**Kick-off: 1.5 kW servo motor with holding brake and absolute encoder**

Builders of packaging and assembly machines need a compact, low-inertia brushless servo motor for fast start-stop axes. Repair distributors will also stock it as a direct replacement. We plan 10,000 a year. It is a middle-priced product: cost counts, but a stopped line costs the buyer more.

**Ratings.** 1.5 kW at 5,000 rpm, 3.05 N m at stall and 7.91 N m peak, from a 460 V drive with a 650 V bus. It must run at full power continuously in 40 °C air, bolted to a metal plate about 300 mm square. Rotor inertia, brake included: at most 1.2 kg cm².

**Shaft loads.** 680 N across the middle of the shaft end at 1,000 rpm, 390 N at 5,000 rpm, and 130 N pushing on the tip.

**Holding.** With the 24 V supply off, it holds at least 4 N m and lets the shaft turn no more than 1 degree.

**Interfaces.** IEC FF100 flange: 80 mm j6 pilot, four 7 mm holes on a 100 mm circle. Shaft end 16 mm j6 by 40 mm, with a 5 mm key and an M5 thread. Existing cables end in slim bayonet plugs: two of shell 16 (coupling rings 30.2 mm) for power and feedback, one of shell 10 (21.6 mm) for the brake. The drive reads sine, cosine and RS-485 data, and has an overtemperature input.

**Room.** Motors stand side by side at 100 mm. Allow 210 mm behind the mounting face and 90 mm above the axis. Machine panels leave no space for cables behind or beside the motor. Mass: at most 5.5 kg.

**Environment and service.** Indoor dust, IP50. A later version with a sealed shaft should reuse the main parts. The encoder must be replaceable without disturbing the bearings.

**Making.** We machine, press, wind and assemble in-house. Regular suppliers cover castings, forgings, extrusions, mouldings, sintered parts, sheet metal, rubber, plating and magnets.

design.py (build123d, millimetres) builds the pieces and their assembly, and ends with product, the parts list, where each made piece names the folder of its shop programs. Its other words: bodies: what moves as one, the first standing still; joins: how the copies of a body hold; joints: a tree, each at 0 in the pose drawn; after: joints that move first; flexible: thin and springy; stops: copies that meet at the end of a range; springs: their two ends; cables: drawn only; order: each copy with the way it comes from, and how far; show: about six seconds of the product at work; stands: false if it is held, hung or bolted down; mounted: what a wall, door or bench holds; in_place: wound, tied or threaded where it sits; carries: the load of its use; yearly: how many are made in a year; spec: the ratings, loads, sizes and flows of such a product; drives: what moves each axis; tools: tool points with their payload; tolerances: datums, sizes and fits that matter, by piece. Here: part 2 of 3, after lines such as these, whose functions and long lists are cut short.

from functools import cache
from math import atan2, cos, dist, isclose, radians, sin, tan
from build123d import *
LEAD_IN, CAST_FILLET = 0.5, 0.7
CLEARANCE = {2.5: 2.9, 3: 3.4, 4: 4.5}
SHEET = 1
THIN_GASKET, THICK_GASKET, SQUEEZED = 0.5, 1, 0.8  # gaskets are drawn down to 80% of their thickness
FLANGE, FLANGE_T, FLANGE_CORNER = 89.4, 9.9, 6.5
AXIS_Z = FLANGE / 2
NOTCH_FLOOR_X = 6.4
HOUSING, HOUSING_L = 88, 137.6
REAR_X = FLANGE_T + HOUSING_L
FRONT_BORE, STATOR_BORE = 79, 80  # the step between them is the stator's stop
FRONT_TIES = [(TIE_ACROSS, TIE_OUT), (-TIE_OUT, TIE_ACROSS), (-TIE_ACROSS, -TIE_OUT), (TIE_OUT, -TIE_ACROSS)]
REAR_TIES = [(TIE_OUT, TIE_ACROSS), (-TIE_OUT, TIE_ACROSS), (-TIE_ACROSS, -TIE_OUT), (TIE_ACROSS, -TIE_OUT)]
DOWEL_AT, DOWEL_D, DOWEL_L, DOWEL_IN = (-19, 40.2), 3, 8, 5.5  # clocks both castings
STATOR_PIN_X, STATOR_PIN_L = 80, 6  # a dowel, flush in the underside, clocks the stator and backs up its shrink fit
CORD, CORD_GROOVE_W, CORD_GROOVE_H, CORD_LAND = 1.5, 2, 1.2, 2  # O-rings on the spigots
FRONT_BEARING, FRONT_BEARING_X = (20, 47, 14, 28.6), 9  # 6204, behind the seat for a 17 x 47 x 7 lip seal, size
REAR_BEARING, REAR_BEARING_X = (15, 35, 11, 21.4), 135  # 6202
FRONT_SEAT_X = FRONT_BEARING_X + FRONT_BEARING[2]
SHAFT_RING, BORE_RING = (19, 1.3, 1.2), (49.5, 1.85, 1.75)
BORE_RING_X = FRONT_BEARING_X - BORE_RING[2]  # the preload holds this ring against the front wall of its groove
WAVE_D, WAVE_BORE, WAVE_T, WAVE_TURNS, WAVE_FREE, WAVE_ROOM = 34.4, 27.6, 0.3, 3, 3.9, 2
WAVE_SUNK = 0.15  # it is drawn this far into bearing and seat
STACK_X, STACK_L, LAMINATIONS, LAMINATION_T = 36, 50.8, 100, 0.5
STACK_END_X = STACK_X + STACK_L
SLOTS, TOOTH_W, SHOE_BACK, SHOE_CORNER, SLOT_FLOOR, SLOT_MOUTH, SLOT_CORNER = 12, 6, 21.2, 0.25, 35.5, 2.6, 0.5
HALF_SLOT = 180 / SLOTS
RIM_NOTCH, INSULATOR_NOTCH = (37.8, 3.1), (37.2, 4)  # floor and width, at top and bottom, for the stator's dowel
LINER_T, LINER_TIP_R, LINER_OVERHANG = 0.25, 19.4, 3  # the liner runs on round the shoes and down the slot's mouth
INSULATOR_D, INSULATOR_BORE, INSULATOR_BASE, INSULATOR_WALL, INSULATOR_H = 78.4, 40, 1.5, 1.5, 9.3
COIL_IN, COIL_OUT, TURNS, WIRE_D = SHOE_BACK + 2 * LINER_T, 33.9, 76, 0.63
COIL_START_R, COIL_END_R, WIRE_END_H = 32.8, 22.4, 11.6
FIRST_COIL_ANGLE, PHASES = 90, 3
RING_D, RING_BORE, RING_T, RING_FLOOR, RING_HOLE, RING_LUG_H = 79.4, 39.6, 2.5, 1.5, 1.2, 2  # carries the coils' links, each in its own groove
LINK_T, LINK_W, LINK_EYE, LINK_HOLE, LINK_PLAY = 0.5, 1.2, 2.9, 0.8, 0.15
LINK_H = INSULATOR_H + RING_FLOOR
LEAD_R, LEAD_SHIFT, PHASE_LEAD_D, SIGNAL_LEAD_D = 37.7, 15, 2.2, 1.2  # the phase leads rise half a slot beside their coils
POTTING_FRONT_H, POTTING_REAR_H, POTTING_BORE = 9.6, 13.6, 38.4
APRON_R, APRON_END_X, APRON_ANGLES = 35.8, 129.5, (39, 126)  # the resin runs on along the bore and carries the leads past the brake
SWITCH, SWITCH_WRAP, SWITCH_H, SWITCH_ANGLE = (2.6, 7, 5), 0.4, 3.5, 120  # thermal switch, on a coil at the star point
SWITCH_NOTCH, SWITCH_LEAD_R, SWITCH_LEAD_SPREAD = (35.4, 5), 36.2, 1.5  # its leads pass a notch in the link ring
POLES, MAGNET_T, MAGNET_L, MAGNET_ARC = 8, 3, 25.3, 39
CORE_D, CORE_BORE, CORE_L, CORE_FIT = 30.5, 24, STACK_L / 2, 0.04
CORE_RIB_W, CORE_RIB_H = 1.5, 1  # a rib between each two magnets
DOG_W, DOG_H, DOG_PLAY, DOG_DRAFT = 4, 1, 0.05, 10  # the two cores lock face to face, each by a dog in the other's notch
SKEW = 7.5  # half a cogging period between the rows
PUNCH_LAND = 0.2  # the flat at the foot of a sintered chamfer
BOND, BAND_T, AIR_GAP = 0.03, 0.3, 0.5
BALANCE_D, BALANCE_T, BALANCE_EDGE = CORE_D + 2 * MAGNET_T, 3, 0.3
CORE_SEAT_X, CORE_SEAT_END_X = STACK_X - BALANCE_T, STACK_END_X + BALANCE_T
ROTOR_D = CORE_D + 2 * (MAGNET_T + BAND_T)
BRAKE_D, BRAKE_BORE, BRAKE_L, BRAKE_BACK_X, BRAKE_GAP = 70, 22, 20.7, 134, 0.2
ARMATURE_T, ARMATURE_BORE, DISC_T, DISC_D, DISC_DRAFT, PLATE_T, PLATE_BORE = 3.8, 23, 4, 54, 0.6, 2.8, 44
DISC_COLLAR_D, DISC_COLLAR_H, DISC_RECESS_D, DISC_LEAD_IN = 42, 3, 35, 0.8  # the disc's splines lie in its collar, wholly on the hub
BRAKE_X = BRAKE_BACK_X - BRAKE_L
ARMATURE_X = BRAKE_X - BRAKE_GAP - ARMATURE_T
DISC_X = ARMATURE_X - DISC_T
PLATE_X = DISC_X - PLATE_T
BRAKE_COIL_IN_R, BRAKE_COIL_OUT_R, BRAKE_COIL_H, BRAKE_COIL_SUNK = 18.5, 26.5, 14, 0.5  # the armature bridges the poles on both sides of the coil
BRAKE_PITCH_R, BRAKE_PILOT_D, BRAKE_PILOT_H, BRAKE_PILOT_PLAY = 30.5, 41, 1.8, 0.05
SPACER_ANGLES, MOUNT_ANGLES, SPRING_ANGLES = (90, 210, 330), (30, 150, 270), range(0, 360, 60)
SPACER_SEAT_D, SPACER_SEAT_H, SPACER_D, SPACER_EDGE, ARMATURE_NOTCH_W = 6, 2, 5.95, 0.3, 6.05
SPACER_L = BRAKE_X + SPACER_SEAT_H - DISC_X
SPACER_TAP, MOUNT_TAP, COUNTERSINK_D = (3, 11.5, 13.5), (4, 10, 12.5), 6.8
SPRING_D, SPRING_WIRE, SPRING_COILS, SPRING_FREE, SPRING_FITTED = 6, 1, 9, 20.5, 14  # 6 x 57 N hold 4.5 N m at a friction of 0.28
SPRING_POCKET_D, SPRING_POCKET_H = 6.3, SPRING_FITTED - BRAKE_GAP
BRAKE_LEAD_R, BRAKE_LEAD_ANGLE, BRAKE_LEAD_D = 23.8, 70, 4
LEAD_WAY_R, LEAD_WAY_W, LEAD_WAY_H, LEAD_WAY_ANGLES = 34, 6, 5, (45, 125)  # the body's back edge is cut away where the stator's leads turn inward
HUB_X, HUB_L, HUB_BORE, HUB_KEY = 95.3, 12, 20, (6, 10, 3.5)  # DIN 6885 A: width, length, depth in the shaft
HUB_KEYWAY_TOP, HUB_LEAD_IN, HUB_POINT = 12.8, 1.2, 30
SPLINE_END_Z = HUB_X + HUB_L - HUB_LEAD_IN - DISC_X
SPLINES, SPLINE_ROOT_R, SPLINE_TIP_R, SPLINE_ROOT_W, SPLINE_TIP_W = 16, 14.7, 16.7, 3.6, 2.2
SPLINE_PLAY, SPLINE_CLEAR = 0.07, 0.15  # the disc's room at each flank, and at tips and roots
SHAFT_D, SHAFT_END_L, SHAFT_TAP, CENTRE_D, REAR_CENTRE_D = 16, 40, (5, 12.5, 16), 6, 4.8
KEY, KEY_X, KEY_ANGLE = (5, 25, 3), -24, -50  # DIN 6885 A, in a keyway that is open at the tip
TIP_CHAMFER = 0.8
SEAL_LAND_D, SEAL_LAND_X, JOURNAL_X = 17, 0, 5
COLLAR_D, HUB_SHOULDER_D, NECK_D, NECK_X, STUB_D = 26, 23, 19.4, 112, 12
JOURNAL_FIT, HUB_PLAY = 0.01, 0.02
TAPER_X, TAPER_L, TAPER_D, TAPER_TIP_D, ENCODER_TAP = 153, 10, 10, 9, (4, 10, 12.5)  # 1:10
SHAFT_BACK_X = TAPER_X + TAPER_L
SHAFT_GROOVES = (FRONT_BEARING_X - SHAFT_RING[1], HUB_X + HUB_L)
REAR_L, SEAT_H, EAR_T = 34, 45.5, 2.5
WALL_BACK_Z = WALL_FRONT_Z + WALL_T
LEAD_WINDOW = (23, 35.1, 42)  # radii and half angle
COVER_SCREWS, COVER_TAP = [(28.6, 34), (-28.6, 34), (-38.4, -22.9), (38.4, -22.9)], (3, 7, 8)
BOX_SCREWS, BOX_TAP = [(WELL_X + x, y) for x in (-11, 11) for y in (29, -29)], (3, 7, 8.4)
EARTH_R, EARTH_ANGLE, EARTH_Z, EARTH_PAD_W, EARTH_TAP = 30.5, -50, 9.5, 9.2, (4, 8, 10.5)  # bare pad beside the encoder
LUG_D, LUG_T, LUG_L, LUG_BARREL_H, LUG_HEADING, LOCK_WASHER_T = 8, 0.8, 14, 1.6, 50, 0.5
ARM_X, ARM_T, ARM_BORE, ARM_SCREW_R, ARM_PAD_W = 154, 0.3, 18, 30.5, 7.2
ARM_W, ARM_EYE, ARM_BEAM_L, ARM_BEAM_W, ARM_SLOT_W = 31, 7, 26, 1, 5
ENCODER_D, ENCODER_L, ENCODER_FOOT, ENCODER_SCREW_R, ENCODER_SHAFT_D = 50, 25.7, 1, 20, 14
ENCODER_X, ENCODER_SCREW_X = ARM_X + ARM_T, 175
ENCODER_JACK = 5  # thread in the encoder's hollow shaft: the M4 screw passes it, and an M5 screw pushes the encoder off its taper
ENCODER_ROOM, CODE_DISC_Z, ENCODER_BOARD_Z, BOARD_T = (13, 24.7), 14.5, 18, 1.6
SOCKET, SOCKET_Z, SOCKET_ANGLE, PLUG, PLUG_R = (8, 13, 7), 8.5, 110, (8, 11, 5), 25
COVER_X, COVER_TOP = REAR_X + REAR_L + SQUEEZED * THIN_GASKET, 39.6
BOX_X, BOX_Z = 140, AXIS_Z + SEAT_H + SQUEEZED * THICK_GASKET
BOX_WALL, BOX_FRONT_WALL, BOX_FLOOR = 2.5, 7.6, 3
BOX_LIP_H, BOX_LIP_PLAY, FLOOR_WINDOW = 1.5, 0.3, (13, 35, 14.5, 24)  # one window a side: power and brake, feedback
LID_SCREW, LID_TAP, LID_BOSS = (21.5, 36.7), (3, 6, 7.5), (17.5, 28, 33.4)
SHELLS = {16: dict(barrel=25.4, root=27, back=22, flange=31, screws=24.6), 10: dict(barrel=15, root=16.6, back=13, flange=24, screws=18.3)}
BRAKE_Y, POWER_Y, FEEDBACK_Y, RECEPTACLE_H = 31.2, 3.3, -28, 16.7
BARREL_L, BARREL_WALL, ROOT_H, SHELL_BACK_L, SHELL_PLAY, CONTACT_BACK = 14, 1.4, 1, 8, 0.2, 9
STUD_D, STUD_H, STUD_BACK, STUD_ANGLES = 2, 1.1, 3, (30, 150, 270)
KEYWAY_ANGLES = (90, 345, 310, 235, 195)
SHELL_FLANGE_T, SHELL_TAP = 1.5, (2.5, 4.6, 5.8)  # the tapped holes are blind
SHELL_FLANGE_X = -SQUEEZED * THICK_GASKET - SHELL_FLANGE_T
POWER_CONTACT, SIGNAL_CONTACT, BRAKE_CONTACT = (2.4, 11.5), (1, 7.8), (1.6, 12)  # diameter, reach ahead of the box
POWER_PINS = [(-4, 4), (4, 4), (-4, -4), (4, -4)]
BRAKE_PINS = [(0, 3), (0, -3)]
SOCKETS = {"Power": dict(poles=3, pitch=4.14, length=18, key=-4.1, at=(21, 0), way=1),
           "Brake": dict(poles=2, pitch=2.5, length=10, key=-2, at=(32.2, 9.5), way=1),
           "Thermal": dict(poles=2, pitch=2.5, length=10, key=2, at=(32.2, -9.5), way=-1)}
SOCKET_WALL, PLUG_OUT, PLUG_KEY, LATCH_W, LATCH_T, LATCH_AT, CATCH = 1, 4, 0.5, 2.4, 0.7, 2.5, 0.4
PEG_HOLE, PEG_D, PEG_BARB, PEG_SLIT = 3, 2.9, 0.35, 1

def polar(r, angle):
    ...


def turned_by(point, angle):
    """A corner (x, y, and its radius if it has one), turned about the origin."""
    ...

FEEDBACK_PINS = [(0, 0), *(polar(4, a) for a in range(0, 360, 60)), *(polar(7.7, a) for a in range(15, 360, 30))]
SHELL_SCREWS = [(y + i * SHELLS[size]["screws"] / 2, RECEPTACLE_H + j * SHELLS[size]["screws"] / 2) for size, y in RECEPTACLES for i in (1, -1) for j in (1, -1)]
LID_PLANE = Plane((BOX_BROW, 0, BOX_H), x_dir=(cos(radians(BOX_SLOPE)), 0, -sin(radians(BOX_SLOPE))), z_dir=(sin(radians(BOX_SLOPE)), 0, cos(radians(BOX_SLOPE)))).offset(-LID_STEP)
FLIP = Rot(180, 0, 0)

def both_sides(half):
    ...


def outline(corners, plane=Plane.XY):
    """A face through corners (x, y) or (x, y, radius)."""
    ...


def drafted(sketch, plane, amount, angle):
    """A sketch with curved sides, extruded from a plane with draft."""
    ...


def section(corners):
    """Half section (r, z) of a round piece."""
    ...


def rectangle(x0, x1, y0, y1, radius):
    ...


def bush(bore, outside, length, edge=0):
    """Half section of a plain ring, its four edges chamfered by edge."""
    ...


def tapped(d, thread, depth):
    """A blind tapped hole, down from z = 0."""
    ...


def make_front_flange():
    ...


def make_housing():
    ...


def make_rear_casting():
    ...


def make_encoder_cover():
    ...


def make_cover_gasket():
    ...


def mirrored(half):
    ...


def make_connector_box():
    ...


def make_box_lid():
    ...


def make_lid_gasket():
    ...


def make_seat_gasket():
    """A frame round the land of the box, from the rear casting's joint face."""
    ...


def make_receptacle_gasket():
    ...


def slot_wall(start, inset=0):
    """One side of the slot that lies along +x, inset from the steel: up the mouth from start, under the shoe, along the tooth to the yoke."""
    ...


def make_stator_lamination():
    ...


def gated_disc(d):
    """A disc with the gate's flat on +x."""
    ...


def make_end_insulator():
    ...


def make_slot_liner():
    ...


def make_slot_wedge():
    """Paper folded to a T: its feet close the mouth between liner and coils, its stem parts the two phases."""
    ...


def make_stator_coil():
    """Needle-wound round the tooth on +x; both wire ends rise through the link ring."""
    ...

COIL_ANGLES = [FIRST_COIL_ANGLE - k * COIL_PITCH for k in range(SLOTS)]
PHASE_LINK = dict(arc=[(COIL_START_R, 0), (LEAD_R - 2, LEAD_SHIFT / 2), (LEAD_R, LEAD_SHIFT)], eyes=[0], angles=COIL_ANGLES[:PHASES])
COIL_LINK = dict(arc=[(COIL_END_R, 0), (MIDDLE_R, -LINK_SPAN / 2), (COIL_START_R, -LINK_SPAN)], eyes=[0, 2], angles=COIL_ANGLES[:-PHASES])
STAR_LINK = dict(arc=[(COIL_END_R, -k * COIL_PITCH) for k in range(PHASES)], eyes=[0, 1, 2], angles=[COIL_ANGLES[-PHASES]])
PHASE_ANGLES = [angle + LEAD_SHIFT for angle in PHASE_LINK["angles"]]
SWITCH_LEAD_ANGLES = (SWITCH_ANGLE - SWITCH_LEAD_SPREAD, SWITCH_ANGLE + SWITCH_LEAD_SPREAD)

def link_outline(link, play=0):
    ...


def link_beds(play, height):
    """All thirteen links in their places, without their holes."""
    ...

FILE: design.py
def copper_link(link):
    with BuildPart() as strip:
        extrude(link_outline(link), amount=LINK_T)
        with Locations(*[polar(*link["arc"][k]) for k in link["eyes"]]):
            Hole(LINK_HOLE / 2)
    return strip.part


def make_phase_link():
    return copper_link(PHASE_LINK)


def make_coil_link():
    return copper_link(COIL_LINK)


def make_star_link():
    return copper_link(STAR_LINK)


@cache
def make_link_ring():
    floor, width = SWITCH_NOTCH
    rim = INSULATOR_D / 2
    with BuildPart() as ring:
        extrude(gated_disc(RING_D), amount=RING_T)
        Hole(RING_BORE / 2)
        with Locations((0, 0, RING_FLOOR)):
            add(link_beds(LINK_PLAY, RING_T), mode=Mode.SUBTRACT)
        with Locations(*[polar(r, a) for a in COIL_ANGLES for r in (COIL_START_R, COIL_END_R)]):
            Hole(RING_HOLE / 2)
        extrude(outline([turned_by(c, SWITCH_ANGLE) for c in rectangle(floor, RING_D, -width / 2, width / 2, 1)]), amount=RING_T, mode=Mode.SUBTRACT)
        # two lugs clock it in the notches of the end insulator
        with BuildSketch():
            with PolarLocations(rim - INSULATOR_WALL / 2, 2, 90):
                RectangleRounded(INSULATOR_WALL, INSULATOR_NOTCH[1], 0.4)
        extrude(amount=-RING_LUG_H, taper=3)
    return ring.part


def switch_case(wrap):
    """The switch on the coil at +x, from the end of the stack, grown by wrap on all sides."""
    thick, wide, high = SWITCH
    with BuildPart() as case:
        with BuildSketch(Plane.XY.offset(SWITCH_H - wrap)):
            with Locations((COIL_OUT + SWITCH_WRAP + thick / 2, 0)):
                RectangleRounded(thick + 2 * wrap, wide + 2 * wrap, 0.8 + wrap)
        extrude(amount=high + 2 * wrap)
    return case.part


def make_thermal_switch():
    return switch_case(0)


def make_switch_wrap():
    """Reinforced insulation between the winding and the feedback circuit; it laps onto the leads' own sleeves."""
    with BuildPart() as wrap:
        add(switch_case(SWITCH_WRAP))
        add(switch_case(0), mode=Mode.SUBTRACT)
        with BuildSketch(Plane.XY.offset(SWITCH_H + SWITCH[2])):
            with Locations(*mirrored([polar(SWITCH_LEAD_R, SWITCH_LEAD_SPREAD)])):
                Circle(SIGNAL_LEAD_D / 2)
        extrude(amount=SWITCH_WRAP, mode=Mode.SUBTRACT)
    return wrap.part


def buried_leads():
    """The five leads inside the resin, from the end of the stack."""
    top, end = SWITCH_H + SWITCH[2] + SWITCH_WRAP, APRON_END_X - STACK_END_X
    with BuildPart() as leads:
        with BuildSketch(Plane.XY.offset(LINK_H + LINK_T)):
            with Locations(*[polar(LEAD_R, a) for a in PHASE_ANGLES]):
                Circle(PHASE_LEAD_D / 2)
        extrude(amount=end)
        for angle in SWITCH_LEAD_ANGLES:
            for r, z in ((SWITCH_LEAD_R, top), (LEAD_R, POTTING_REAR_H), (LEAD_R, end + 1)):
                with BuildSketch(Plane.XY.offset(z)):
                    with Locations(polar(r, angle)):
                        Circle(SIGNAL_LEAD_D / 2 + 0.1)
            loft(ruled=True)
    return leads.part


def make_stator_potting():
    """Resin cast under vacuum against a mandrel: it fills the slots, buries end turns and links, and carries the leads past the brake."""
    half, insulator, slot = STACK_L / 2, make_end_insulator(), outline(mirrored(slot_wall(POTTING_BORE / 2 - 1)))
    rear, front, wall, apron_end = Pos(0, 0, half), FLIP * Pos(0, 0, half), (STATOR_BORE - BOND) / 2, APRON_END_X - STACK_END_X
    first, last = APRON_ANGLES
    with BuildPart() as potting:
        with BuildSketch(Plane.XY.offset(-half)):
            with PolarLocations(0, SLOTS, HALF_SLOT):
                add(slot)
            Circle(POTTING_BORE / 2, mode=Mode.SUBTRACT)
        extrude(amount=STACK_L)
        for end, bore, height in ((rear, STATOR_BORE, POTTING_REAR_H), (front, FRONT_BORE, POTTING_FRONT_H)):
            revolve(end * bush(POTTING_BORE, bore - BOND, height), Axis.Z)
            add(end * insulator, mode=Mode.SUBTRACT)
        apron = section([(APRON_R, POTTING_REAR_H), (wall, POTTING_REAR_H), (wall, apron_end), (APRON_R + LEAD_IN, apron_end), (APRON_R, apron_end - 2 * LEAD_IN)])
        revolve(rear * Rot(0, 0, first) * apron, Axis.Z, last - first)
        coil, papers = make_stator_coil(), (make_slot_liner(), make_slot_wedge())
        for paper in papers:
            with Locations((0, 0, -half - LINER_OVERHANG)):
                with PolarLocations(0, SLOTS, HALF_SLOT):
                    add(paper, mode=Mode.SUBTRACT)
        with PolarLocations(0, SLOTS):
            add(coil, mode=Mode.SUBTRACT)
        add(rear * Rot(0, 0, SWITCH_ANGLE) * switch_case(SWITCH_WRAP), mode=Mode.SUBTRACT)
        add(rear * Pos(0, 0, INSULATOR_H) * make_link_ring(), mode=Mode.SUBTRACT)
        add(rear * Pos(0, 0, LINK_H) * link_beds(0, LINK_T), mode=Mode.SUBTRACT)
        add(rear * buried_leads(), mode=Mode.SUBTRACT)
    return potting.part


# ---------------------------------------------------------------- rotor

def shaft_steps(grind=0):
    """The outline (r, x) from each end to the collar; grind is the stock on what is ground."""
    end, land, front, core = (d / 2 + grind for d in (SHAFT_D, SEAL_LAND_D, FRONT_BEARING[0] + JOURNAL_FIT, CORE_BORE + CORE_FIT))
    hub, rear, cone, tip = (d / 2 + grind for d in (HUB_BORE - HUB_PLAY, REAR_BEARING[0] + JOURNAL_FIT, TAPER_D + 0.1, TAPER_TIP_D))
    collar, shoulder, neck, stub, e = COLLAR_D / 2, HUB_SHOULDER_D / 2, NECK_D / 2, STUB_D / 2, LEAD_IN + grind
    journal_end = REAR_BEARING_X + REAR_BEARING[2] + 1
    forward = [(end - grind - TIP_CHAMFER, -SHAFT_END_L), (end, TIP_CHAMFER + grind - SHAFT_END_L), (end, SEAL_LAND_X + grind), (land, SEAL_LAND_X + e), (land, JOURNAL_X), (front - e, JOURNAL_X), (front, JOURNAL_X + e),
               (front, FRONT_SEAT_X), (collar, FRONT_SEAT_X), (collar, CORE_SEAT_X)]
    rearward = [(tip, SHAFT_BACK_X), (cone, TAPER_X - 1), (stub, TAPER_X - 1), (stub, journal_end), (rear - e, journal_end), (rear, journal_end - e), (rear, REAR_BEARING_X), (neck, REAR_BEARING_X),
                (neck, NECK_X), (hub, NECK_X - hub + neck), (hub, HUB_X), (shoulder, HUB_X), (shoulder, CORE_SEAT_END_X + LEAD_IN), (core, CORE_SEAT_END_X - grind), (core, CORE_SEAT_X), (collar, CORE_SEAT_X)]
    return forward, rearward


# Width, length, depth, the shaft's diameter and the middle of each keyway; the first runs out through the tip
KEY_END_X, KEYWAY_START_X = KEY_X + KEY[1] / 2, -SHAFT_END_L - KEY[0] / 2
KEYWAYS = [(KEY[0], KEY_END_X - KEYWAY_START_X, KEY[2], SHAFT_D, (KEY_END_X + KEYWAY_START_X) / 2), (*HUB_KEY, HUB_BORE, HUB_X + HUB_L / 2)]


def make_shaft():
    forward, rearward = shaft_steps()
    with BuildPart() as shaft:
        revolve(section([(0, -SHAFT_END_L), *forward, *rearward[-2::-1], (0, SHAFT_BACK_X)]), Axis.Z)
        for x in SHAFT_GROOVES:
            revolve(Pos(0, 0, x) * bush(SHAFT_RING[0], COLLAR_D, SHAFT_RING[1]), Axis.Z, mode=Mode.SUBTRACT)
        for width, length, depth, d, x in KEYWAYS:
            with BuildSketch(Plane.YZ.offset(d / 2 - depth)):
                with Locations((0, x)):
                    SlotOverall(length, width, rotation=90)
            extrude(amount=depth, mode=Mode.SUBTRACT)
        with Locations(Pos(0, 0, -SHAFT_END_L) * FLIP):
            add(tapped(*SHAFT_TAP), mode=Mode.SUBTRACT)
            CounterSinkHole(SHAFT_TAP[0] / 2, CENTRE_D / 2, 3, 60)
        with Locations((0, 0, SHAFT_BACK_X)):
            add(tapped(*ENCODER_TAP), mode=Mode.SUBTRACT)
            CounterSinkHole(ENCODER_TAP[0] / 2, REAR_CENTRE_D / 2, 3, 60)
    return shaft.part


def sintered_bore(d, length, grind=0):
    """Half section of a bore with a pressed lead-in at each end, and grind left on its wall."""
    r, land = d / 2 - grind, d / 2 + PUNCH_LAND
    mouth = [(0, -DOG_H), (land + LEAD_IN, -DOG_H), (land + LEAD_IN, 0), (land, 0.8 * LEAD_IN), (r, 0.8 * LEAD_IN)]
    return section([*mouth, *((x, length - z) for x, z in reversed(mouth))])


def core_outline():
    """A pole is centred on +x."""
    with BuildSketch() as ring:
        Circle(CORE_D / 2)
        with PolarLocations(CORE_D / 2, POLES, 180 / POLES):
            RectangleRounded(2 * CORE_RIB_H, CORE_RIB_W, 0.3)
    return ring.sketch


def core_compact(grind):
    """Dog and notch lie either side of a line half the skew off a pole, so that two cores, face to face, are skewed."""
    across = Plane.YZ.rotated((0, 0, SKEW / 2 + 90))
    lean = DOG_H * tan(radians(DOG_DRAFT))
    dog = both_sides([(DOG_W / 2, CORE_L), (DOG_W / 2 - lean, CORE_L + DOG_H)])
    notch = both_sides([(DOG_W / 2 + DOG_PLAY, CORE_L), (DOG_W / 2 + DOG_PLAY - lean, CORE_L - DOG_H - DOG_PLAY)])
    with BuildPart() as core:
        with BuildSketch():
            Rectangle(2 * CORE_D, 2 * CORE_D)
        extrude(amount=CORE_L)
        extrude(outline(dog, across), amount=CORE_D)
        extrude(outline(notch, across), amount=-CORE_D, mode=Mode.SUBTRACT)
        extrude(core_outline(), amount=CORE_L + 2 * DOG_H, mode=Mode.INTERSECT)
        revolve(sintered_bore(CORE_BORE, CORE_L, grind), Axis.Z, mode=Mode.SUBTRACT)
    return core.part


def make_rotor_core():
    return core_compact(0)


def make_balance_ring():
    """Stops the magnets endwise; the balancing machine drills its face, by as much as each rotor needs."""
    with BuildPart() as ring:
        revolve(bush(CORE_BORE, BALANCE_D, BALANCE_T), Axis.Z)
        chamfer(ring.faces().sort_by(Axis.Z)[-1].edges(), BALANCE_EDGE)
    return ring.part


def make_magnet():
    with BuildPart() as magnet:
        revolve(Rot(0, 0, -MAGNET_ARC / 2) * bush(CORE_D + 2 * BOND, CORE_D + 2 * MAGNET_T, MAGNET_L), Axis.Z, MAGNET_ARC)
    return magnet.part


def make_magnet_band():
    with BuildPart() as band:
        revolve(bush(CORE_D + 2 * MAGNET_T, ROTOR_D, STACK_L), Axis.Z)
    return band.part


# ---------------------------------------------------------------- brake

def on_pitch(angles):
    return [polar(BRAKE_PITCH_R, a) for a in angles]


def make_brake_body():
    pilot, floor = BRAKE_PILOT_D / 2, BRAKE_L - BRAKE_PILOT_H
    with BuildPart() as body:
        revolve(section([(BRAKE_BORE / 2, 0), (BRAKE_D / 2 - LEAD_IN, 0), (BRAKE_D / 2, LEAD_IN), (BRAKE_D / 2, BRAKE_L - LEAD_IN), (BRAKE_D / 2 - LEAD_IN, BRAKE_L),
                         (pilot + LEAD_IN, BRAKE_L), (pilot, BRAKE_L - LEAD_IN), (pilot, floor), (BRAKE_BORE / 2, floor)]), Axis.Z)
        revolve(bush(2 * BRAKE_COIL_IN_R, 2 * BRAKE_COIL_OUT_R, BRAKE_COIL_H), Axis.Z, mode=Mode.SUBTRACT)
        with Locations(*on_pitch(SPRING_ANGLES)):
            Hole(SPRING_POCKET_D / 2, SPRING_POCKET_H)
        with Locations(*[Pos(x, y) * FLIP for x, y in on_pitch(SPACER_ANGLES)]):
            Hole(SPACER_SEAT_D / 2, SPACER_SEAT_H)
            add(tapped(*SPACER_TAP), mode=Mode.SUBTRACT)
        with Locations(*[(x, y, BRAKE_L) for x, y in on_pitch(MOUNT_ANGLES)]):
            add(tapped(*MOUNT_TAP), mode=Mode.SUBTRACT)
        with Locations(polar(BRAKE_LEAD_R, BRAKE_LEAD_ANGLE)):
            Hole(BRAKE_LEAD_D / 2)
        with BuildSketch(Plane.XY.offset(BRAKE_L)):
            SlotArc(Edge.make_circle(LEAD_WAY_R, start_angle=LEAD_WAY_ANGLES[0], end_angle=LEAD_WAY_ANGLES[1]), LEAD_WAY_W)
        extrude(amount=-LEAD_WAY_H, mode=Mode.SUBTRACT)
    return body.part


def make_brake_coil():
    with BuildPart() as coil:
        revolve(bush(2 * BRAKE_COIL_IN_R + 0.2, 2 * BRAKE_COIL_OUT_R - 0.2, BRAKE_COIL_H - BRAKE_COIL_SUNK, LEAD_IN), Axis.Z)
    return coil.part


def make_brake_armature():
    with BuildPart() as armature:
        with BuildSketch():
            Circle(BRAKE_D / 2)
            Circle(ARMATURE_BORE / 2, mode=Mode.SUBTRACT)
            # the notches slide on the spacers, which take the braking torque
            with PolarLocations(BRAKE_D / 2, 3, SPACER_ANGLES[0]):
                SlotCenterToCenter(BRAKE_D - 2 * BRAKE_PITCH_R, ARMATURE_NOTCH_W, mode=Mode.SUBTRACT)
        extrude(amount=ARMATURE_T)
    return armature.part


def make_brake_plate():
    with BuildPart() as plate:
        revolve(bush(PLATE_BORE, BRAKE_D, PLATE_T), Axis.Z)
        with Locations(*[Pos(x, y) * FLIP for x, y in on_pitch(SPACER_ANGLES)]):
            CounterSinkHole(CLEARANCE[3] / 2, COUNTERSINK_D / 2, counter_sink_angle=90)
    return plate.part


def make_brake_spacer():
    with BuildPart() as spacer:
        revolve(bush(CLEARANCE[3], SPACER_D, SPACER_L), Axis.Z)
        chamfer(spacer.edges().filter_by(GeomType.CIRCLE).group_by(SortBy.RADIUS)[-1], SPACER_EDGE)
    return spacer.part


def make_brake_spring():
    with BuildPart() as spring:
        revolve(bush(SPRING_D - 2 * SPRING_WIRE, SPRING_D, SPRING_FITTED), Axis.Z)
    return spring.part


def spline(play=0, clear=0):
    wider = play - clear * (SPLINE_ROOT_W - SPLINE_TIP_W) / 2 / (SPLINE_TIP_R - SPLINE_ROOT_R)
    tooth = mirrored([(SPLINE_ROOT_R + clear, -SPLINE_ROOT_W / 2 - wider, 0.3), (SPLINE_TIP_R + clear, -SPLINE_TIP_W / 2 - wider, 0.3)])
    return [turned_by(corner, k * 360 / SPLINES) for k in range(SPLINES) for corner in tooth]


def hub_bore(d):
    with BuildSketch() as bore:
        Circle(d / 2)
        add(outline(rectangle(0, HUB_KEYWAY_TOP, -HUB_KEY[0] / 2, HUB_KEY[0] / 2, 0.25)))
    return bore.sketch


def hub_compact(grind):
    """Each spline ends in a point that leads the disc on."""
    full, neck = HUB_L - HUB_LEAD_IN, SPLINE_ROOT_R - 2 * PUNCH_LAND
    foot = mirrored([(neck - HUB_LEAD_IN, SPLINE_ROOT_W / 2), (SPLINE_TIP_R - PUNCH_LAND, SPLINE_TIP_W / 2 - PUNCH_LAND)])
    with BuildPart() as hub:
        extrude(outline(spline()), amount=full)
        with BuildSketch(Plane.XY.offset(full)):
            Circle(neck)
        extrude(amount=HUB_LEAD_IN, taper=10)
        for k in range(SPLINES):
            extrude(outline([turned_by(corner, k * 360 / SPLINES) for corner in foot], Plane.XY.offset(full)), amount=HUB_LEAD_IN, taper=HUB_POINT)
        extrude(hub_bore(HUB_BORE - 2 * grind), amount=HUB_L, mode=Mode.SUBTRACT)
        revolve(sintered_bore(HUB_BORE, HUB_L, grind), Axis.Z, mode=Mode.SUBTRACT)
    return hub.part


def make_brake_hub():
    return hub_compact(0)


def friction_moulding(stock):
    """The disc with its draft, and stock on the face toward the armature; z = 0 is the face toward the plate."""
    back, slope, mouth = DISC_T + stock, tan(radians(DISC_DRAFT)), SPLINE_ROOT_R + DISC_LEAD_IN
    rim, collar, recess, pin = DISC_D / 2, DISC_COLLAR_D / 2, DISC_RECESS_D / 2, SPLINE_ROOT_R - 1
    with BuildPart() as disc:
        revolve(section([(mouth, -DISC_COLLAR_H), (collar - 0.1, -DISC_COLLAR_H), (collar, 0, 0.5), (rim - slope * DISC_T, 0), (rim + slope * stock, back), (recess + 0.05 * (back - SPLINE_END_Z), back),
                         (recess, SPLINE_END_Z, 0.4), (pin, SPLINE_END_Z), (pin, mouth - pin - DISC_COLLAR_H)]), Axis.Z)
        add(drafted(outline(spline(SPLINE_PLAY, SPLINE_CLEAR)), -Plane.XY.offset(SPLINE_END_Z), SPLINE_END_Z + DISC_COLLAR_H, -DISC_DRAFT), mode=Mode.SUBTRACT)
    return disc.part


def make_friction_disc():
    return friction_moulding(0)


# ---------------------------------------------------------------- encoder

def make_torque_arm():
    """Each screw eye sits on a slender cross beam: stiff in twist, it gives with the shaft's run-out and growth."""
    side, eye, span, beam = ARM_W / 2, ARM_EYE / 2, ARM_BEAM_L / 2, ARM_BEAM_W / 2
    rim, slots = [], []
    for angle, r in zip(range(0, 360, 90), 2 * (ARM_SCREW_R, ENCODER_SCREW_R)):
        outer = mirrored([(r + beam, -side, 1), (r + beam, -eye, 0.5), (r + eye, -eye, 1)])
        slot = mirrored([(r - beam - ARM_SLOT_W, span, 0.5), (r - beam, span, 0.5), (r - beam, eye, 0.5), (r - eye, eye, 1)])
        rim += [turned_by(corner, angle) for corner in (*outer, (side, side, 1))]
        slots.append([turned_by(corner, angle) for corner in slot])
    with BuildPart() as arm:
        extrude(outline(rim), amount=ARM_T)
        for slot in slots:
            extrude(outline(slot), amount=ARM_T, mode=Mode.SUBTRACT)
        Hole(ARM_BORE / 2)
        with PolarLocations(ARM_SCREW_R, 2):
            Hole(CLEARANCE[3] / 2)
        with PolarLocations(ENCODER_SCREW_R, 2, 90):
            Hole(CLEARANCE[2.5] / 2)
    return arm.part


def make_encoder_body():
    floor, roof = ENCODER_ROOM
    bore, can = ENCODER_SHAFT_D / 2 + 0.03, ENCODER_D / 2
    socket = Plane((*polar(PLUG_R, SOCKET_ANGLE), SOCKET_Z), x_dir=(*polar(1, SOCKET_ANGLE), 0))
    with BuildPart() as body:
        revolve(section([(bore, ENCODER_FOOT), (can, ENCODER_FOOT), (can, ENCODER_L, 1.5), (bore, ENCODER_L), (bore, roof), (can - 1, roof), (can - 1, floor), (bore, floor)]), Axis.Z)
        with PolarLocations(ENCODER_SCREW_R, 2, 90):
            Cylinder(3, ENCODER_FOOT, align=(Align.CENTER, Align.CENTER, Align.MIN))
            Hole(1.25, 6)  # M2.5
        with Locations(socket):
            Box(*SOCKET)
            add(make_encoder_plug(), mode=Mode.SUBTRACT)
    return body.part

def make_encoder_shaft():
    r, cone, seat, end = ENCODER_SHAFT_D / 2, TAPER_X - ENCODER_X, ENCODER_SCREW_X - ENCODER_X, ENCODER_L
    with BuildPart() as shaft:
        revolve(section([(TAPER_D / 2, cone), (r, cone), (r, ENCODER_ROOM[0]), (r + 2, ENCODER_ROOM[0]), (r + 2, CODE_DISC_Z), (r, CODE_DISC_Z), (r, end), (4, end), (4, seat),
                         (ENCODER_JACK / 2, seat), (ENCODER_JACK / 2, cone + TAPER_L + 1), (TAPER_TIP_D / 2 - 0.05, cone + TAPER_L + 1)]), Axis.Z)
    return shaft.part


def make_code_disc():
    with BuildPart() as disc:
        revolve(bush(ENCODER_SHAFT_D, ENCODER_D - 8, 1), Axis.Z)
    return disc.part


def make_encoder_board():
    with BuildPart() as board:
        revolve(bush(ENCODER_SHAFT_D + 4, ENCODER_D - 2, BOARD_T), Axis.Z)
        with Locations((0, 17, -1)):
            Box(8, 6, 2)  # optical sensor over the code tracks
        with Locations((0, 0, BOARD_T + 0.6)):
            with PolarLocations(16.5, 3, 30):
                Box(7, 7, 1.2)  # sine amplifier, controller with motor data, RS-485 driver
    return board.part


def make_encoder_plug():
    with BuildPart() as plug:
        Box(*PLUG, align=(Align.MIN, Align.CENTER, Align.CENTER))
        with Locations((0, 2, PLUG[2] / 2)):
            Box(PLUG[0], 2, 1, align=(Align.MIN, Align.CENTER, Align.CENTER))  # polarising rib
    return plug.part


# ---------------------------------------------------------------- receptacles

def make_receptacle_shell(size):
    shell = SHELLS[size]
    barrel, root, back, step = shell["barrel"] / 2, shell["root"] / 2, (shell["back"] - SHELL_PLAY) / 2, SHELL_FLANGE_X + SHELL_FLANGE_T
    with BuildPart() as part:
        with BuildSketch(Plane.XY.offset(SHELL_FLANGE_X)):
            RectangleRounded(shell["flange"], shell["flange"], 2)
            Circle(barrel - BARREL_WALL, mode=Mode.SUBTRACT)
            with GridLocations(shell["screws"], shell["screws"], 2, 2):
                Circle(CLEARANCE[2.5] / 2, mode=Mode.SUBTRACT)
        extrude(amount=SHELL_FLANGE_T)
        revolve(section([(barrel - BARREL_WALL, -BARREL_L), (barrel, -BARREL_L, 0.4), (barrel, SHELL_FLANGE_X - ROOT_H), (root, SHELL_FLANGE_X - ROOT_H, 0.4), (root, step), (back, step),
                         (back, SHELL_BACK_L, 0.5), (back - BARREL_WALL, SHELL_BACK_L), (back - BARREL_WALL, SHELL_FLANGE_X), (barrel - BARREL_WALL, SHELL_FLANGE_X)]), Axis.Z)
        for angle in STUD_ANGLES:
            with BuildSketch(Plane((*polar(barrel - 0.5, angle), STUD_BACK - BARREL_L), z_dir=(*polar(1, angle), 0))):
                Circle(STUD_D / 2)
            extrude(amount=STUD_H + 0.5)
        for angle in KEYWAY_ANGLES:
            with Locations(Rot(0, 0, angle) * Pos(barrel - BARREL_WALL, 0, -BARREL_L)):
                Box(1.4, 3.2 if angle == KEYWAY_ANGLES[0] else 1.6, 20, mode=Mode.SUBTRACT)
    return part.part


def insert(size, face, pins, pin_d):
    """The plastic insert of a shell, its face so far ahead of the box."""
    front, back = SHELLS[size]["barrel"] / 2 - BARREL_WALL, (SHELLS[size]["back"] - SHELL_PLAY) / 2 - BARREL_WALL
    with BuildPart() as part:
        revolve(section([(0, -face), (front - 1.4, -face), (front - 1.4, SHELL_FLANGE_X - 1), (front, SHELL_FLANGE_X - 1), (front, SHELL_FLANGE_X), (back, SHELL_FLANGE_X), (back, SHELL_BACK_L), (0, SHELL_BACK_L)]), Axis.Z)
        with Locations(*pins):
            Hole(pin_d / 2)
    return part.part


def make_power_insert():
    face = BARREL_L - 2
    with BuildPart() as part:
        add(insert(16, face, POWER_PINS, POWER_CONTACT[0]))
        with BuildSketch(Plane.XY.offset(-face)):
            with Locations(*POWER_PINS):
                Circle(3.3)
            with PolarLocations(7.6, 4):
                Circle(1)
        extrude(amount=8, mode=Mode.SUBTRACT)
    return part.part


def make_feedback_insert():
    return insert(16, 4, FEEDBACK_PINS, SIGNAL_CONTACT[0])


def make_brake_insert():
    return insert(10, 4, BRAKE_PINS, BRAKE_CONTACT[0])


def make_contact(d, reach):
    with BuildPart() as contact:
        revolve(section([(0, -reach), (d / 2, -reach, 0.4 * d), (d / 2, CONTACT_BACK), (0, CONTACT_BACK)]), Axis.Z)
    return contact.part


def plug_section(kind):
    """Width and height of a plug's body."""
    socket = SOCKETS[kind]
    return socket["poles"] * socket["pitch"] + 0.4, socket["pitch"] + 0.4


def make_plug(kind):
    """As it sits in its socket: the leads leave toward +y, and the latch hooks behind the socket's ramp."""
    (width, height), mouth = plug_section(kind), SOCKETS[kind]["length"] / 2
    roof, hook = height + 2 * SOCKET_WALL, mouth - LATCH_AT
    arm, tail = roof + CATCH + 0.1, mouth + PLUG_OUT
    with BuildPart() as plug:
        extrude(outline(rectangle(-width / 2, width / 2, 0, tail, 0.4), Plane.XY.offset(SOCKET_WALL)), amount=height)
        with Locations((SOCKETS[kind]["key"], 0, SOCKET_WALL + height)):
            Box(2 * PLUG_KEY, mouth, PLUG_KEY, align=(Align.CENTER, Align.MIN, Align.MIN))
        latch = [(tail, SOCKET_WALL + height), (tail, arm + LATCH_T), (hook - 1.5, arm + LATCH_T), (hook - 1.5, arm), (hook - 0.6, roof), (hook, roof), (hook, arm), (tail - 1, arm), (tail - 1, SOCKET_WALL + height)]
        extrude(outline(latch, Plane.YZ), amount=LATCH_W / 2, both=True)
    return plug.part


def make_socket(kind):
    """Stands on the floor of the box, on two split pegs whose barbs catch under it."""
    (width, height), length = plug_section(kind), SOCKETS[kind]["length"]
    roof, hook, under = height + 2 * SOCKET_WALL, length / 2 - LATCH_AT, -BOX_FLOOR - BOX_LIP_H
    peg = section([(0, 0), (PEG_D / 2, 0), (PEG_D / 2, under), (PEG_HOLE / 2 + PEG_BARB, under), (PEG_D / 2 - PEG_BARB, under - 1.5), (0, under - 1.5)])
    with BuildPart() as socket:
        Box(width + 2 * SOCKET_WALL, length, roof, align=(Align.CENTER, Align.CENTER, Align.MIN))
        add(make_plug(kind), mode=Mode.SUBTRACT)
        extrude(outline([(hook, roof), (hook, roof + CATCH), (hook + 1.5, roof)], Plane.YZ), amount=LATCH_W / 2, both=True)
        for y in (length / 4, -length / 4):
            revolve(Pos(0, y) * peg, Axis((0, y, 0), (0, 0, 1)))
        Box(PEG_SLIT, length, 2 * BOX_FLOOR + 1, align=(Align.CENTER, Align.CENTER, Align.MAX), mode=Mode.SUBTRACT)
    return socket.part


def make_earth_lug():
    with BuildPart() as lug:
        with BuildSketch():
            Circle(LUG_D / 2)
            Rectangle(3, LUG_L - 4, align=(Align.CENTER, Align.MAX))
            Circle(2.15, mode=Mode.SUBTRACT)
        extrude(amount=LUG_T)
        with BuildSketch(Plane.XZ.offset(LUG_L)):
            with Locations((0, LUG_BARREL_H)):
                Circle(1.8)
        extrude(amount=-6)
    return lug.part


# ---------------------------------------------------------------- standard parts

def shank(d, length):
    return [(d / 2, 0.12 * d - length), (0.38 * d, -length), (0, -length)]


def make_cap_screw(d, length):
    head, key = {3: (5.5, 2.5), 4: (7, 3)}[d]
    with BuildPart() as screw:
        revolve(section([(0, d), (0.45 * head, d), (head / 2, 0.9 * d), (head / 2, 0), (d / 2, 0), *shank(d, length)]), Axis.Z)
        with BuildSketch(Plane.XY.offset(d)):
            RegularPolygon(key / 2, 6, major_radius=False)
        extrude(amount=-0.55 * d, mode=Mode.SUBTRACT)
    return screw.part


def make_pan_screw(d, length):
    head, height = {2.5: (5, 2.1), 3: (5.6, 2.4), 4: (8, 3.1)}[d]
    with BuildPart() as screw:
        revolve(section([(0, height), (head / 2, height, 0.6 * height), (head / 2, 0), (d / 2, 0), *shank(d, length)]), Axis.Z)
        for plane in (Plane.XZ, Plane.YZ):
            extrude(outline(both_sides([(0.15 * d, 0.35 * height), (0.5 * d, height)]), plane), amount=0.12 * d, both=True, mode=Mode.SUBTRACT)
    return screw.part


def make_countersunk_screw(d, length):
    with BuildPart() as screw:
        revolve(section([(0, 0), (1.12 * d, 0), (d / 2, -0.62 * d), *shank(d, length)]), Axis.Z)
        with BuildSketch():
            RegularPolygon(d / 3, 6, major_radius=False)
        extrude(amount=-0.44 * d, mode=Mode.SUBTRACT)
    return screw.part


def make_lock_washer():
    with BuildPart() as washer:
        revolve(bush(4.3, 8, LOCK_WASHER_T), Axis.Z)
        with PolarLocations(4, 8):
            Box(1.8, 1.2, 2, mode=Mode.SUBTRACT)
    return washer.part


def make_dowel(length):
    with BuildPart() as dowel:
        Cylinder(DOWEL_D / 2, length, align=(Align.CENTER, Align.CENTER, Align.MIN))
        chamfer(dowel.edges().filter_by(GeomType.CIRCLE), 0.3)
    return dowel.part


def make_key(width, length):
    with BuildPart() as key:
        with BuildSketch(Plane.YZ):
            SlotOverall(length, width, rotation=90)
        extrude(amount=width)
    return key.part


def make_inner_ring(bore, outside, width, shoulder):
    with BuildPart() as ring:
        revolve(section([(bore / 2, 0, 0.6), (shoulder / 2, 0), (shoulder / 2, width), (bore / 2, width, 0.6)]), Axis.Z)
        with Locations((0, 0, width / 2)):
            Torus(shoulder / 2 + 2, 3, mode=Mode.SUBTRACT)  # raceway
    return ring.part


def make_outer_ring(bore, outside, width, shoulder):
    """The outer ring with its balls and both sunken seals."""
    r, R, seal = shoulder / 2 + 0.02, outside / 2, 0.42 * outside
    with BuildPart() as ring:
        revolve(section([(r, 0.4), (seal, 0.4), (seal, 0), (R, 0, 0.6), (R, width, 0.6), (seal, width), (seal, width - 0.4), (r, width - 0.4)]), Axis.Z)
        with Locations((0, 0, width / 2)):
            Torus(shoulder / 2 + 2, 2.98)  # the balls' sweep
    return ring.part


def make_shaft_ring():
    groove, _, thickness = SHAFT_RING
    with BuildPart() as ring:
        with BuildSketch():
            with Locations((-0.5, 0)):
                Circle(groove / 2 + 2.1)
            with Locations(*mirrored([polar(groove / 2 + 2, 14)])):
                Circle(2.1)
                Circle(1, mode=Mode.SUBTRACT)
            Circle(groove / 2, mode=Mode.SUBTRACT)
            Rectangle(groove, 1.8, align=(Align.MIN, Align.CENTER), mode=Mode.SUBTRACT)
        extrude(amount=thickness)
    return ring.part


def make_bore_ring():
    groove, _, thickness = BORE_RING
    with BuildPart() as ring:
        with BuildSketch():
            Circle(groove / 2)
            with Locations((0.9, 0)):
                Circle(groove / 2 - 3.5, mode=Mode.SUBTRACT)
            with Locations(*mirrored([polar(groove / 2 - 3.6, 17)])):
                Circle(2.8)
                Circle(1.25, mode=Mode.SUBTRACT)
            Rectangle(groove, 7.5, align=(Align.MIN, Align.CENTER), mode=Mode.SUBTRACT)
        extrude(amount=thickness)
    return ring.part


def make_wave_washer():
    """Three waves, squeezed from WAVE_FREE to their room; the nested turns are drawn as one"""
    swing = (WAVE_ROOM + 2 * WAVE_SUNK - WAVE_TURNS * WAVE_T) / 2
    with BuildPart() as washer:
        with BuildLine() as rims:
            for d in (WAVE_BORE, WAVE_D):
                Spline([(*polar(d / 2, a), swing * (1 + cos(radians(3 * a)))) for a in range(0, 360, 15)], periodic=True)
        extrude(Face.make_surface_from_curves(*rims.edges()), amount=WAVE_TURNS * WAVE_T, dir=(0, 0, 1))
    return washer.part


def make_o_ring(outside):
    with BuildPart() as ring:
        Torus((outside - CORD) / 2, CORD / 2)
    return ring.part


# ---------------------------------------------------------------- places

def on_axis(x, angle=0, at=(0, 0)):
    """x behind the mounting face, turned about the shaft, then moved off it."""
    return Pos(x, 0, AXIS_Z) * Plane.YZ.location * Rot(0, 0, angle) * Pos(*at)


def on_box_front(y, x=0, at=(0, 0)):
    return Pos(BOX_X + x, y, BOX_Z + RECEPTACLE_H) * Plane.YZ.location * Pos(*at)


def on_box_floor(kind):
    return Pos(BOX_X, 0, BOX_Z + BOX_FLOOR) * Pos(*SOCKETS[kind]["at"]) * Rot(0, 0, 90 - 90 * SOCKETS[kind]["way"])


def sunk(thickness):
    """How far a squeezed gasket is drawn into each of its faces."""
    return (1 - SQUEEZED) * thickness / 2


ON_BOX = Pos(BOX_X, 0, BOX_Z)
ON_SLOPE = ON_BOX * LID_PLANE.location
ON_EARTH_PAD = on_axis(REAR_X + EARTH_Z, at=polar(EARTH_R, EARTH_ANGLE)) * Rot(0, 0, LUG_HEADING + 90)
NORTH_PLACES, SOUTH_PLACES = ([(x, skew + k * 360 / POLES) for x, skew in ((STACK_X, 0), (STACK_END_X - MAGNET_L, SKEW)) for k in range(first, POLES, 2)] for first in (0, 1))
LAMINATION_PITCH = (STACK_L - LAMINATION_T) / (LAMINATIONS - 1)  # bonding varnish lies between the sheets
O_RING_AT = CORD_LAND + CORD_GROOVE_W / 2

if __name__ == "__main__":
    lamination, insulator, liner, coil, magnet = make_stator_lamination(), make_end_insulator(), make_slot_liner(), make_stator_coil(), make_magnet()
    wedge, phase_link, coil_link, core, balance_ring = make_slot_wedge(), make_phase_link(), make_coil_link(), make_rotor_core(), make_balance_ring()
    spacer, spring, shaft_ring, dowel = make_brake_spacer(), make_brake_spring(), make_shaft_ring(), make_dowel(DOWEL_L)
    cap_screw, box_screw, plate_screw = make_cap_screw(4, 20), make_cap_screw(3, 10), make_countersunk_screw(3, 20)
    cover_screw, shell_screw, foot_screw = make_pan_screw(3, 6), make_pan_screw(2.5, 6), make_pan_screw(2.5, 5)
    power_pin, signal_pin, brake_pin = make_contact(*POWER_CONTACT), make_contact(*SIGNAL_CONTACT), make_contact(*BRAKE_CONTACT)
    assembly = Compound(children=[
        on_axis(FLANGE_T) * make_housing(),  # Housing-1
        on_axis(0) * make_front_flange(),  # Front flange-1
        on_axis(REAR_X) * make_rear_casting(),  # Rear casting-1
        *[on_axis(NOTCH_FLOOR_X, at=p) * FLIP * cap_screw for p in FRONT_TIES],  # Housing screw
        *[on_axis(REAR_X + EAR_T, at=p) * cap_screw for p in REAR_TIES],  # Housing screw
        *[on_axis(x, at=DOWEL_AT) * dowel for x in (FLANGE_T + DOWEL_IN - DOWEL_L, REAR_X - DOWEL_IN)],  # Dowel
        Pos(STATOR_PIN_X, 0, AXIS_Z - HOUSING / 2) * make_dowel(STATOR_PIN_L),  # Stator dowel-1
        on_axis(FLANGE_T + O_RING_AT) * make_o_ring(FRONT_BORE),  # Front O-ring-1
        on_axis(REAR_X - O_RING_AT) * make_o_ring(STATOR_BORE),  # Rear O-ring-1

        *[on_axis(STACK_X + k * LAMINATION_PITCH) * lamination for k in range(LAMINATIONS)],  # Stator lamination
        on_axis(STACK_X) * FLIP * insulator,  # End insulator-1
        on_axis(STACK_END_X) * insulator,  # End insulator-2
        *[on_axis(STACK_X - LINER_OVERHANG, a + HALF_SLOT) * liner for a in COIL_ANGLES],  # Slot liner
        *[on_axis(STACK_X + STACK_L / 2, a) * coil for a in COIL_ANGLES],  # Stator coil
        *[on_axis(STACK_X - LINER_OVERHANG, a + HALF_SLOT) * wedge for a in COIL_ANGLES],  # Slot wedge
        on_axis(STACK_END_X, SWITCH_ANGLE) * make_thermal_switch(),  # Thermal switch-1
        on_axis(STACK_END_X, SWITCH_ANGLE) * make_switch_wrap(),  # Switch wrap-1
        on_axis(STACK_END_X + INSULATOR_H) * make_link_ring(),  # Link ring-1
        *[on_axis(STACK_END_X + LINK_H, a) * phase_link for a in PHASE_LINK["angles"]],  # Phase link
        *[on_axis(STACK_END_X + LINK_H, a) * coil_link for a in COIL_LINK["angles"]],  # Coil link
        on_axis(STACK_END_X + LINK_H, *STAR_LINK["angles"]) * make_star_link(),  # Star link-1
        on_axis(STACK_X + STACK_L / 2) * make_stator_potting(),  # Stator potting-1

        on_axis(0, KEY_ANGLE) * make_shaft(),  # Shaft-1
        on_axis(KEY_X, KEY_ANGLE, (SHAFT_D / 2 - KEY[2], 0)) * make_key(*KEY[:2]),  # Shaft key-1
        on_axis(STACK_X) * core,  # Rotor core-1
        on_axis(STACK_END_X, SKEW) * FLIP * core,  # Rotor core-2
        on_axis(STACK_X) * FLIP * balance_ring,  # Balance ring-1
        on_axis(STACK_END_X) * balance_ring,  # Balance ring-2
        *[on_axis(*place) * magnet for place in NORTH_PLACES],  # North magnet
        *[on_axis(*place) * magnet for place in SOUTH_PLACES],  # South magnet
        on_axis(STACK_X) * make_magnet_band(),  # Magnet band-1
        on_axis(FRONT_BEARING_X) * make_inner_ring(*FRONT_BEARING),  # Front bearing inner ring-1
        on_axis(FRONT_BEARING_X) * make_outer_ring(*FRONT_BEARING),  # Front bearing outer ring-1
        on_axis(REAR_BEARING_X) * make_inner_ring(*REAR_BEARING),  # Rear bearing inner ring-1
        on_axis(REAR_BEARING_X) * make_outer_ring(*REAR_BEARING),  # Rear bearing outer ring-1
        on_axis(BORE_RING_X, -100) * make_bore_ring(),  # Bore circlip-1
        *[on_axis(x, KEY_ANGLE) * shaft_ring for x in (FRONT_BEARING_X - SHAFT_RING[2], HUB_X + HUB_L)],  # Shaft circlip
        on_axis(REAR_BEARING_X + REAR_BEARING[2] - WAVE_SUNK) * make_wave_washer(),  # Wave washer-1

        on_axis(HUB_X + HUB_L / 2, KEY_ANGLE, (HUB_BORE / 2 - HUB_KEY[2], 0)) * make_key(*HUB_KEY[:2]),  # Hub key-1
        on_axis(HUB_X, KEY_ANGLE) * make_brake_hub(),  # Brake hub-1
        on_axis(DISC_X, KEY_ANGLE) * make_friction_disc(),  # Friction disc-1
        on_axis(BRAKE_X) * make_brake_body(),  # Brake body-1
        on_axis(BRAKE_X + BRAKE_COIL_SUNK) * make_brake_coil(),  # Brake coil-1
        on_axis(ARMATURE_X) * make_brake_armature(),  # Brake armature-1
        on_axis(PLATE_X) * make_brake_plate(),  # Brake plate-1
        *[on_axis(BRAKE_X - BRAKE_GAP, at=p) * spring for p in on_pitch(SPRING_ANGLES)],  # Brake spring
        *[on_axis(DISC_X, at=p) * spacer for p in on_pitch(SPACER_ANGLES)],  # Brake spacer
        *[on_axis(PLATE_X + 0.04, at=p) * FLIP * plate_screw for p in on_pitch(SPACER_ANGLES)],  # Brake plate screw
        *[on_axis(REAR_X + WALL_BACK_Z, at=p) * cap_screw for p in on_pitch(MOUNT_ANGLES)],  # Brake mounting screw

        on_axis(ENCODER_X) * make_encoder_body(),  # Encoder body-1
        on_axis(ENCODER_X) * make_encoder_shaft(),  # Encoder shaft-1
        on_axis(ENCODER_X + CODE_DISC_Z) * make_code_disc(),  # Encoder disc-1
        on_axis(ENCODER_X + ENCODER_BOARD_Z) * make_encoder_board(),  # Encoder electronics-1
        on_axis(ENCODER_X + SOCKET_Z, SOCKET_ANGLE, (PLUG_R, 0)) * make_encoder_plug(),  # Encoder plug-1
        on_axis(ENCODER_SCREW_X) * cap_screw,  # Encoder screw-1
        on_axis(ARM_X) * make_torque_arm(),  # Torque arm-1
        *[on_axis(ARM_X, a, (ENCODER_SCREW_R, 0)) * FLIP * foot_screw for a in (90, 270)],  # Encoder foot screw
        *[on_axis(ENCODER_X, a, (ARM_SCREW_R, 0)) * cover_screw for a in (0, 180)],  # Torque arm screw
        on_axis(REAR_X + REAR_L - sunk(THIN_GASKET)) * make_cover_gasket(),  # Cover gasket-1
        on_axis(COVER_X) * make_encoder_cover(),  # Encoder cover-1
        *[on_axis(COVER_X + SHEET, at=p) * cover_screw for p in COVER_SCREWS],  # Cover screw

        Pos(REAR_X, 0, AXIS_Z + SEAT_H - sunk(THICK_GASKET)) * make_seat_gasket(),  # Seat gasket-1
        ON_BOX * make_connector_box(),  # Connector box-1
        *[Pos(x, y, BOX_Z + BOX_FLOOR) * box_screw for x, y in BOX_SCREWS],  # Box screw
        ON_EARTH_PAD * make_earth_lug(),  # Earth lug-1
        ON_EARTH_PAD * Pos(0, 0, LUG_T) * make_lock_washer(),  # Earth washer-1
        ON_EARTH_PAD * Pos(0, 0, LUG_T + LOCK_WASHER_T) * make_pan_screw(4, 8),  # Earth screw-1
        on_box_floor("Power") * make_socket("Power"),  # Power socket-1
        on_box_floor("Power") * make_plug("Power"),  # Power plug-1
        on_box_floor("Brake") * make_socket("Brake"),  # Brake socket-1
        on_box_floor("Brake") * make_plug("Brake"),  # Brake plug-1
        on_box_floor("Thermal") * make_socket("Thermal"),  # Thermal socket-1
        on_box_floor("Thermal") * make_plug("Thermal"),  # Thermal plug-1
        on_box_front(POWER_Y) * make_receptacle_shell(16),  # Power receptacle-1
        on_box_front(POWER_Y) * make_power_insert(),  # Power insert-1
        *[on_box_front(POWER_Y, at=p) * power_pin for p in POWER_PINS],  # Power contact
        on_box_front(FEEDBACK_Y) * make_receptacle_shell(16),  # Feedback receptacle-1
        on_box_front(FEEDBACK_Y) * make_feedback_insert(),  # Feedback insert-1
        *[on_box_front(FEEDBACK_Y, at=p) * signal_pin for p in FEEDBACK_PINS],  # Feedback contact
        on_box_front(BRAKE_Y) * make_receptacle_shell(10),  # Brake receptacle-1
        on_box_front(BRAKE_Y) * make_brake_insert(),  # Brake insert-1
        *[on_box_front(BRAKE_Y, at=p) * brake_pin for p in BRAKE_PINS],  # Brake contact
        on_box_front(0, sunk(THICK_GASKET) - THICK_GASKET) * make_receptacle_gasket(),  # Receptacle gasket-1
        *[ON_BOX * Pos(SHELL_FLANGE_X, y, z) * Rot(0, -90, 0) * shell_screw for y, z in SHELL_SCREWS],  # Connector screw
        ON_SLOPE * Pos(0, 0, -sunk(THIN_GASKET)) * make_lid_gasket(),  # Lid gasket-1
        ON_SLOPE * Pos(0, 0, SQUEEZED * THIN_GASKET) * make_box_lid(),  # Box lid-1
        *[ON_SLOPE * Pos(x, y, SQUEEZED * THIN_GASKET + SHEET) * cover_screw for x, y in mirrored([LID_SCREW])],  # Lid screw
    ])


# ---------------------------------------------------------------- product

FORWARD, BACK, UP = [-1, 0, 0], [1, 0, 0], [0, 0, 1]
KEY_SIDE, OFF_SLOPE = [0, *polar(1, KEY_ANGLE)], list(LID_PLANE.z_dir)


def copies(name, last, first=1):
    return [f"{name}-{k}" for k in range(first, last + 1)]


def made(name, material, finish, **more):
    return {name: {"folder": name.lower().replace(" ", "_"), "material": material, "finish": finish, **more}}


def receptacle(name, bought, grams):
    return {f"{name} receptacle": {"bought": bought, "material": "aluminium", "finish": "nickel", "inside": "#26272a paint", "grams": grams[0]},
            f"{name} insert": {"bought": bought, "material": "PBT-GF30 V0", "finish": "black plastic", "grams": grams[1]},
            f"{name} contact": {"bought": bought, "material": "brass", "finish": "gold", "grams": grams[2]}}


def plug_pair(name, rating, grams):
    kind = f"{SOCKETS[name]['poles']} poles, {SOCKETS[name]['pitch']} mm pitch, {rating}"
    return {f"{name} socket": {"bought": f"keyed crimp socket with snap-in pegs, {kind}", "material": "PA6 V0", "finish": "white plastic", "grams": grams[0]},
            f"{name} plug": {"bought": f"keyed crimp plug with latch, {kind}", "material": "PA6 V0", "finish": "white plastic", "grams": grams[1]}}


def fit(d, z, size):
    """A diameter on the piece's axis, and its limits."""
    return {"features": [{"at": [0, 0, z], "d": d, "size": size}]}


def held(datums, faces, band):
    """Faces that are held within plus or minus band of the first datum."""
    return {"datums": [list(datum) for datum in datums], "features": [{"at": list(face), "place": band} for face in faces]}


def put(what, way, travel):
    return {"put": [what] if isinstance(what, str) else what, "from": way, "travel": travel}


def near_axis(x, r, angle):
    y, z = polar(r, angle)
    return [x, y, AXIS_Z + z]


def in_well(x, y, height):
    return [x, y, AXIS_Z + height]


def in_box(x, y, z):
    return [BOX_X + x, y, BOX_Z + z]


def contact(y, pin):
    return in_box(CONTACT_BACK, y + pin[0], RECEPTACLE_H + pin[1]), FORWARD


def pole(kind, k, along):
    """The line of a socket's pole k, counted from the front, so far from its middle toward the plug."""
    socket = SOCKETS[kind]
    x, y = socket["at"]
    return in_box(x + (k - (socket["poles"] - 1) / 2) * socket["pitch"], y + socket["way"] * along, BOX_FLOOR + SOCKET_WALL + plug_section(kind)[1] / 2)


def lead(d, colour, *points):
    return {"d": d, "finish": f"{colour} plastic", "through": [["frame", list(at), list(way)] for at, way in points]}


def plugged(d, colour, kind, k, *points):
    """A lead of the motor: by those points, then up through the floor of the box and round into its plug."""
    socket, bend = SOCKETS[kind], 3.2 * d
    x, y, z = pole(kind, k, socket["length"] / 2 + PLUG_OUT)
    return lead(d, colour, *points, ([x, y + socket["way"] * bend, z - bend], UP), ([x, y, z], [0, -socket["way"], 0]))


def pigtail(d, colour, kind, k, *points):
    """A lead of the box: out of the back of its socket, round over it, and by those points to a contact."""
    socket, bend = SOCKETS[kind], 3.2 * d
    x, y, z = pole(kind, k, -socket["length"] / 2)
    return lead(d, colour, ([x, y, z], [0, -socket["way"], 0]), ([x, y - socket["way"] * bend, z + bend], UP), ([x, y, z + 2 * bend], [0, socket["way"], 0]), *points)


def past_brake(angle, window_angle):
    """Out of the resin, inward behind the brake, and through the window of the rear casting."""
    return (near_axis(APRON_END_X, LEAD_R, angle), BACK), (near_axis(REAR_X - 4, LEAD_WINDOW[1] - 2, window_angle), BACK)


def phase_lead(colour, k, window_angle, *points):
    angle = PHASE_ANGLES[k]
    return plugged(PHASE_LEAD_D, colour, "Power", PHASES - 1 - k, (near_axis(STACK_END_X + LINK_H + LINK_T, LEAD_R, angle), BACK), *past_brake(angle, window_angle), *points)


LAMINATION_COPIES, COILS, LINERS, WEDGES = copies("Stator lamination", LAMINATIONS), copies("Stator coil", SLOTS), copies("Slot liner", SLOTS), copies("Slot wedge", SLOTS)
PHASE_LINKS, COIL_LINKS = copies("Phase link", PHASES), copies("Coil link", SLOTS - PHASES)
LINKS = [*PHASE_LINKS, *COIL_LINKS, "Star link-1"]
MAGNETS = dict(zip([*copies("North magnet", POLES), *copies("South magnet", POLES)], [*NORTH_PLACES, *SOUTH_PLACES]))
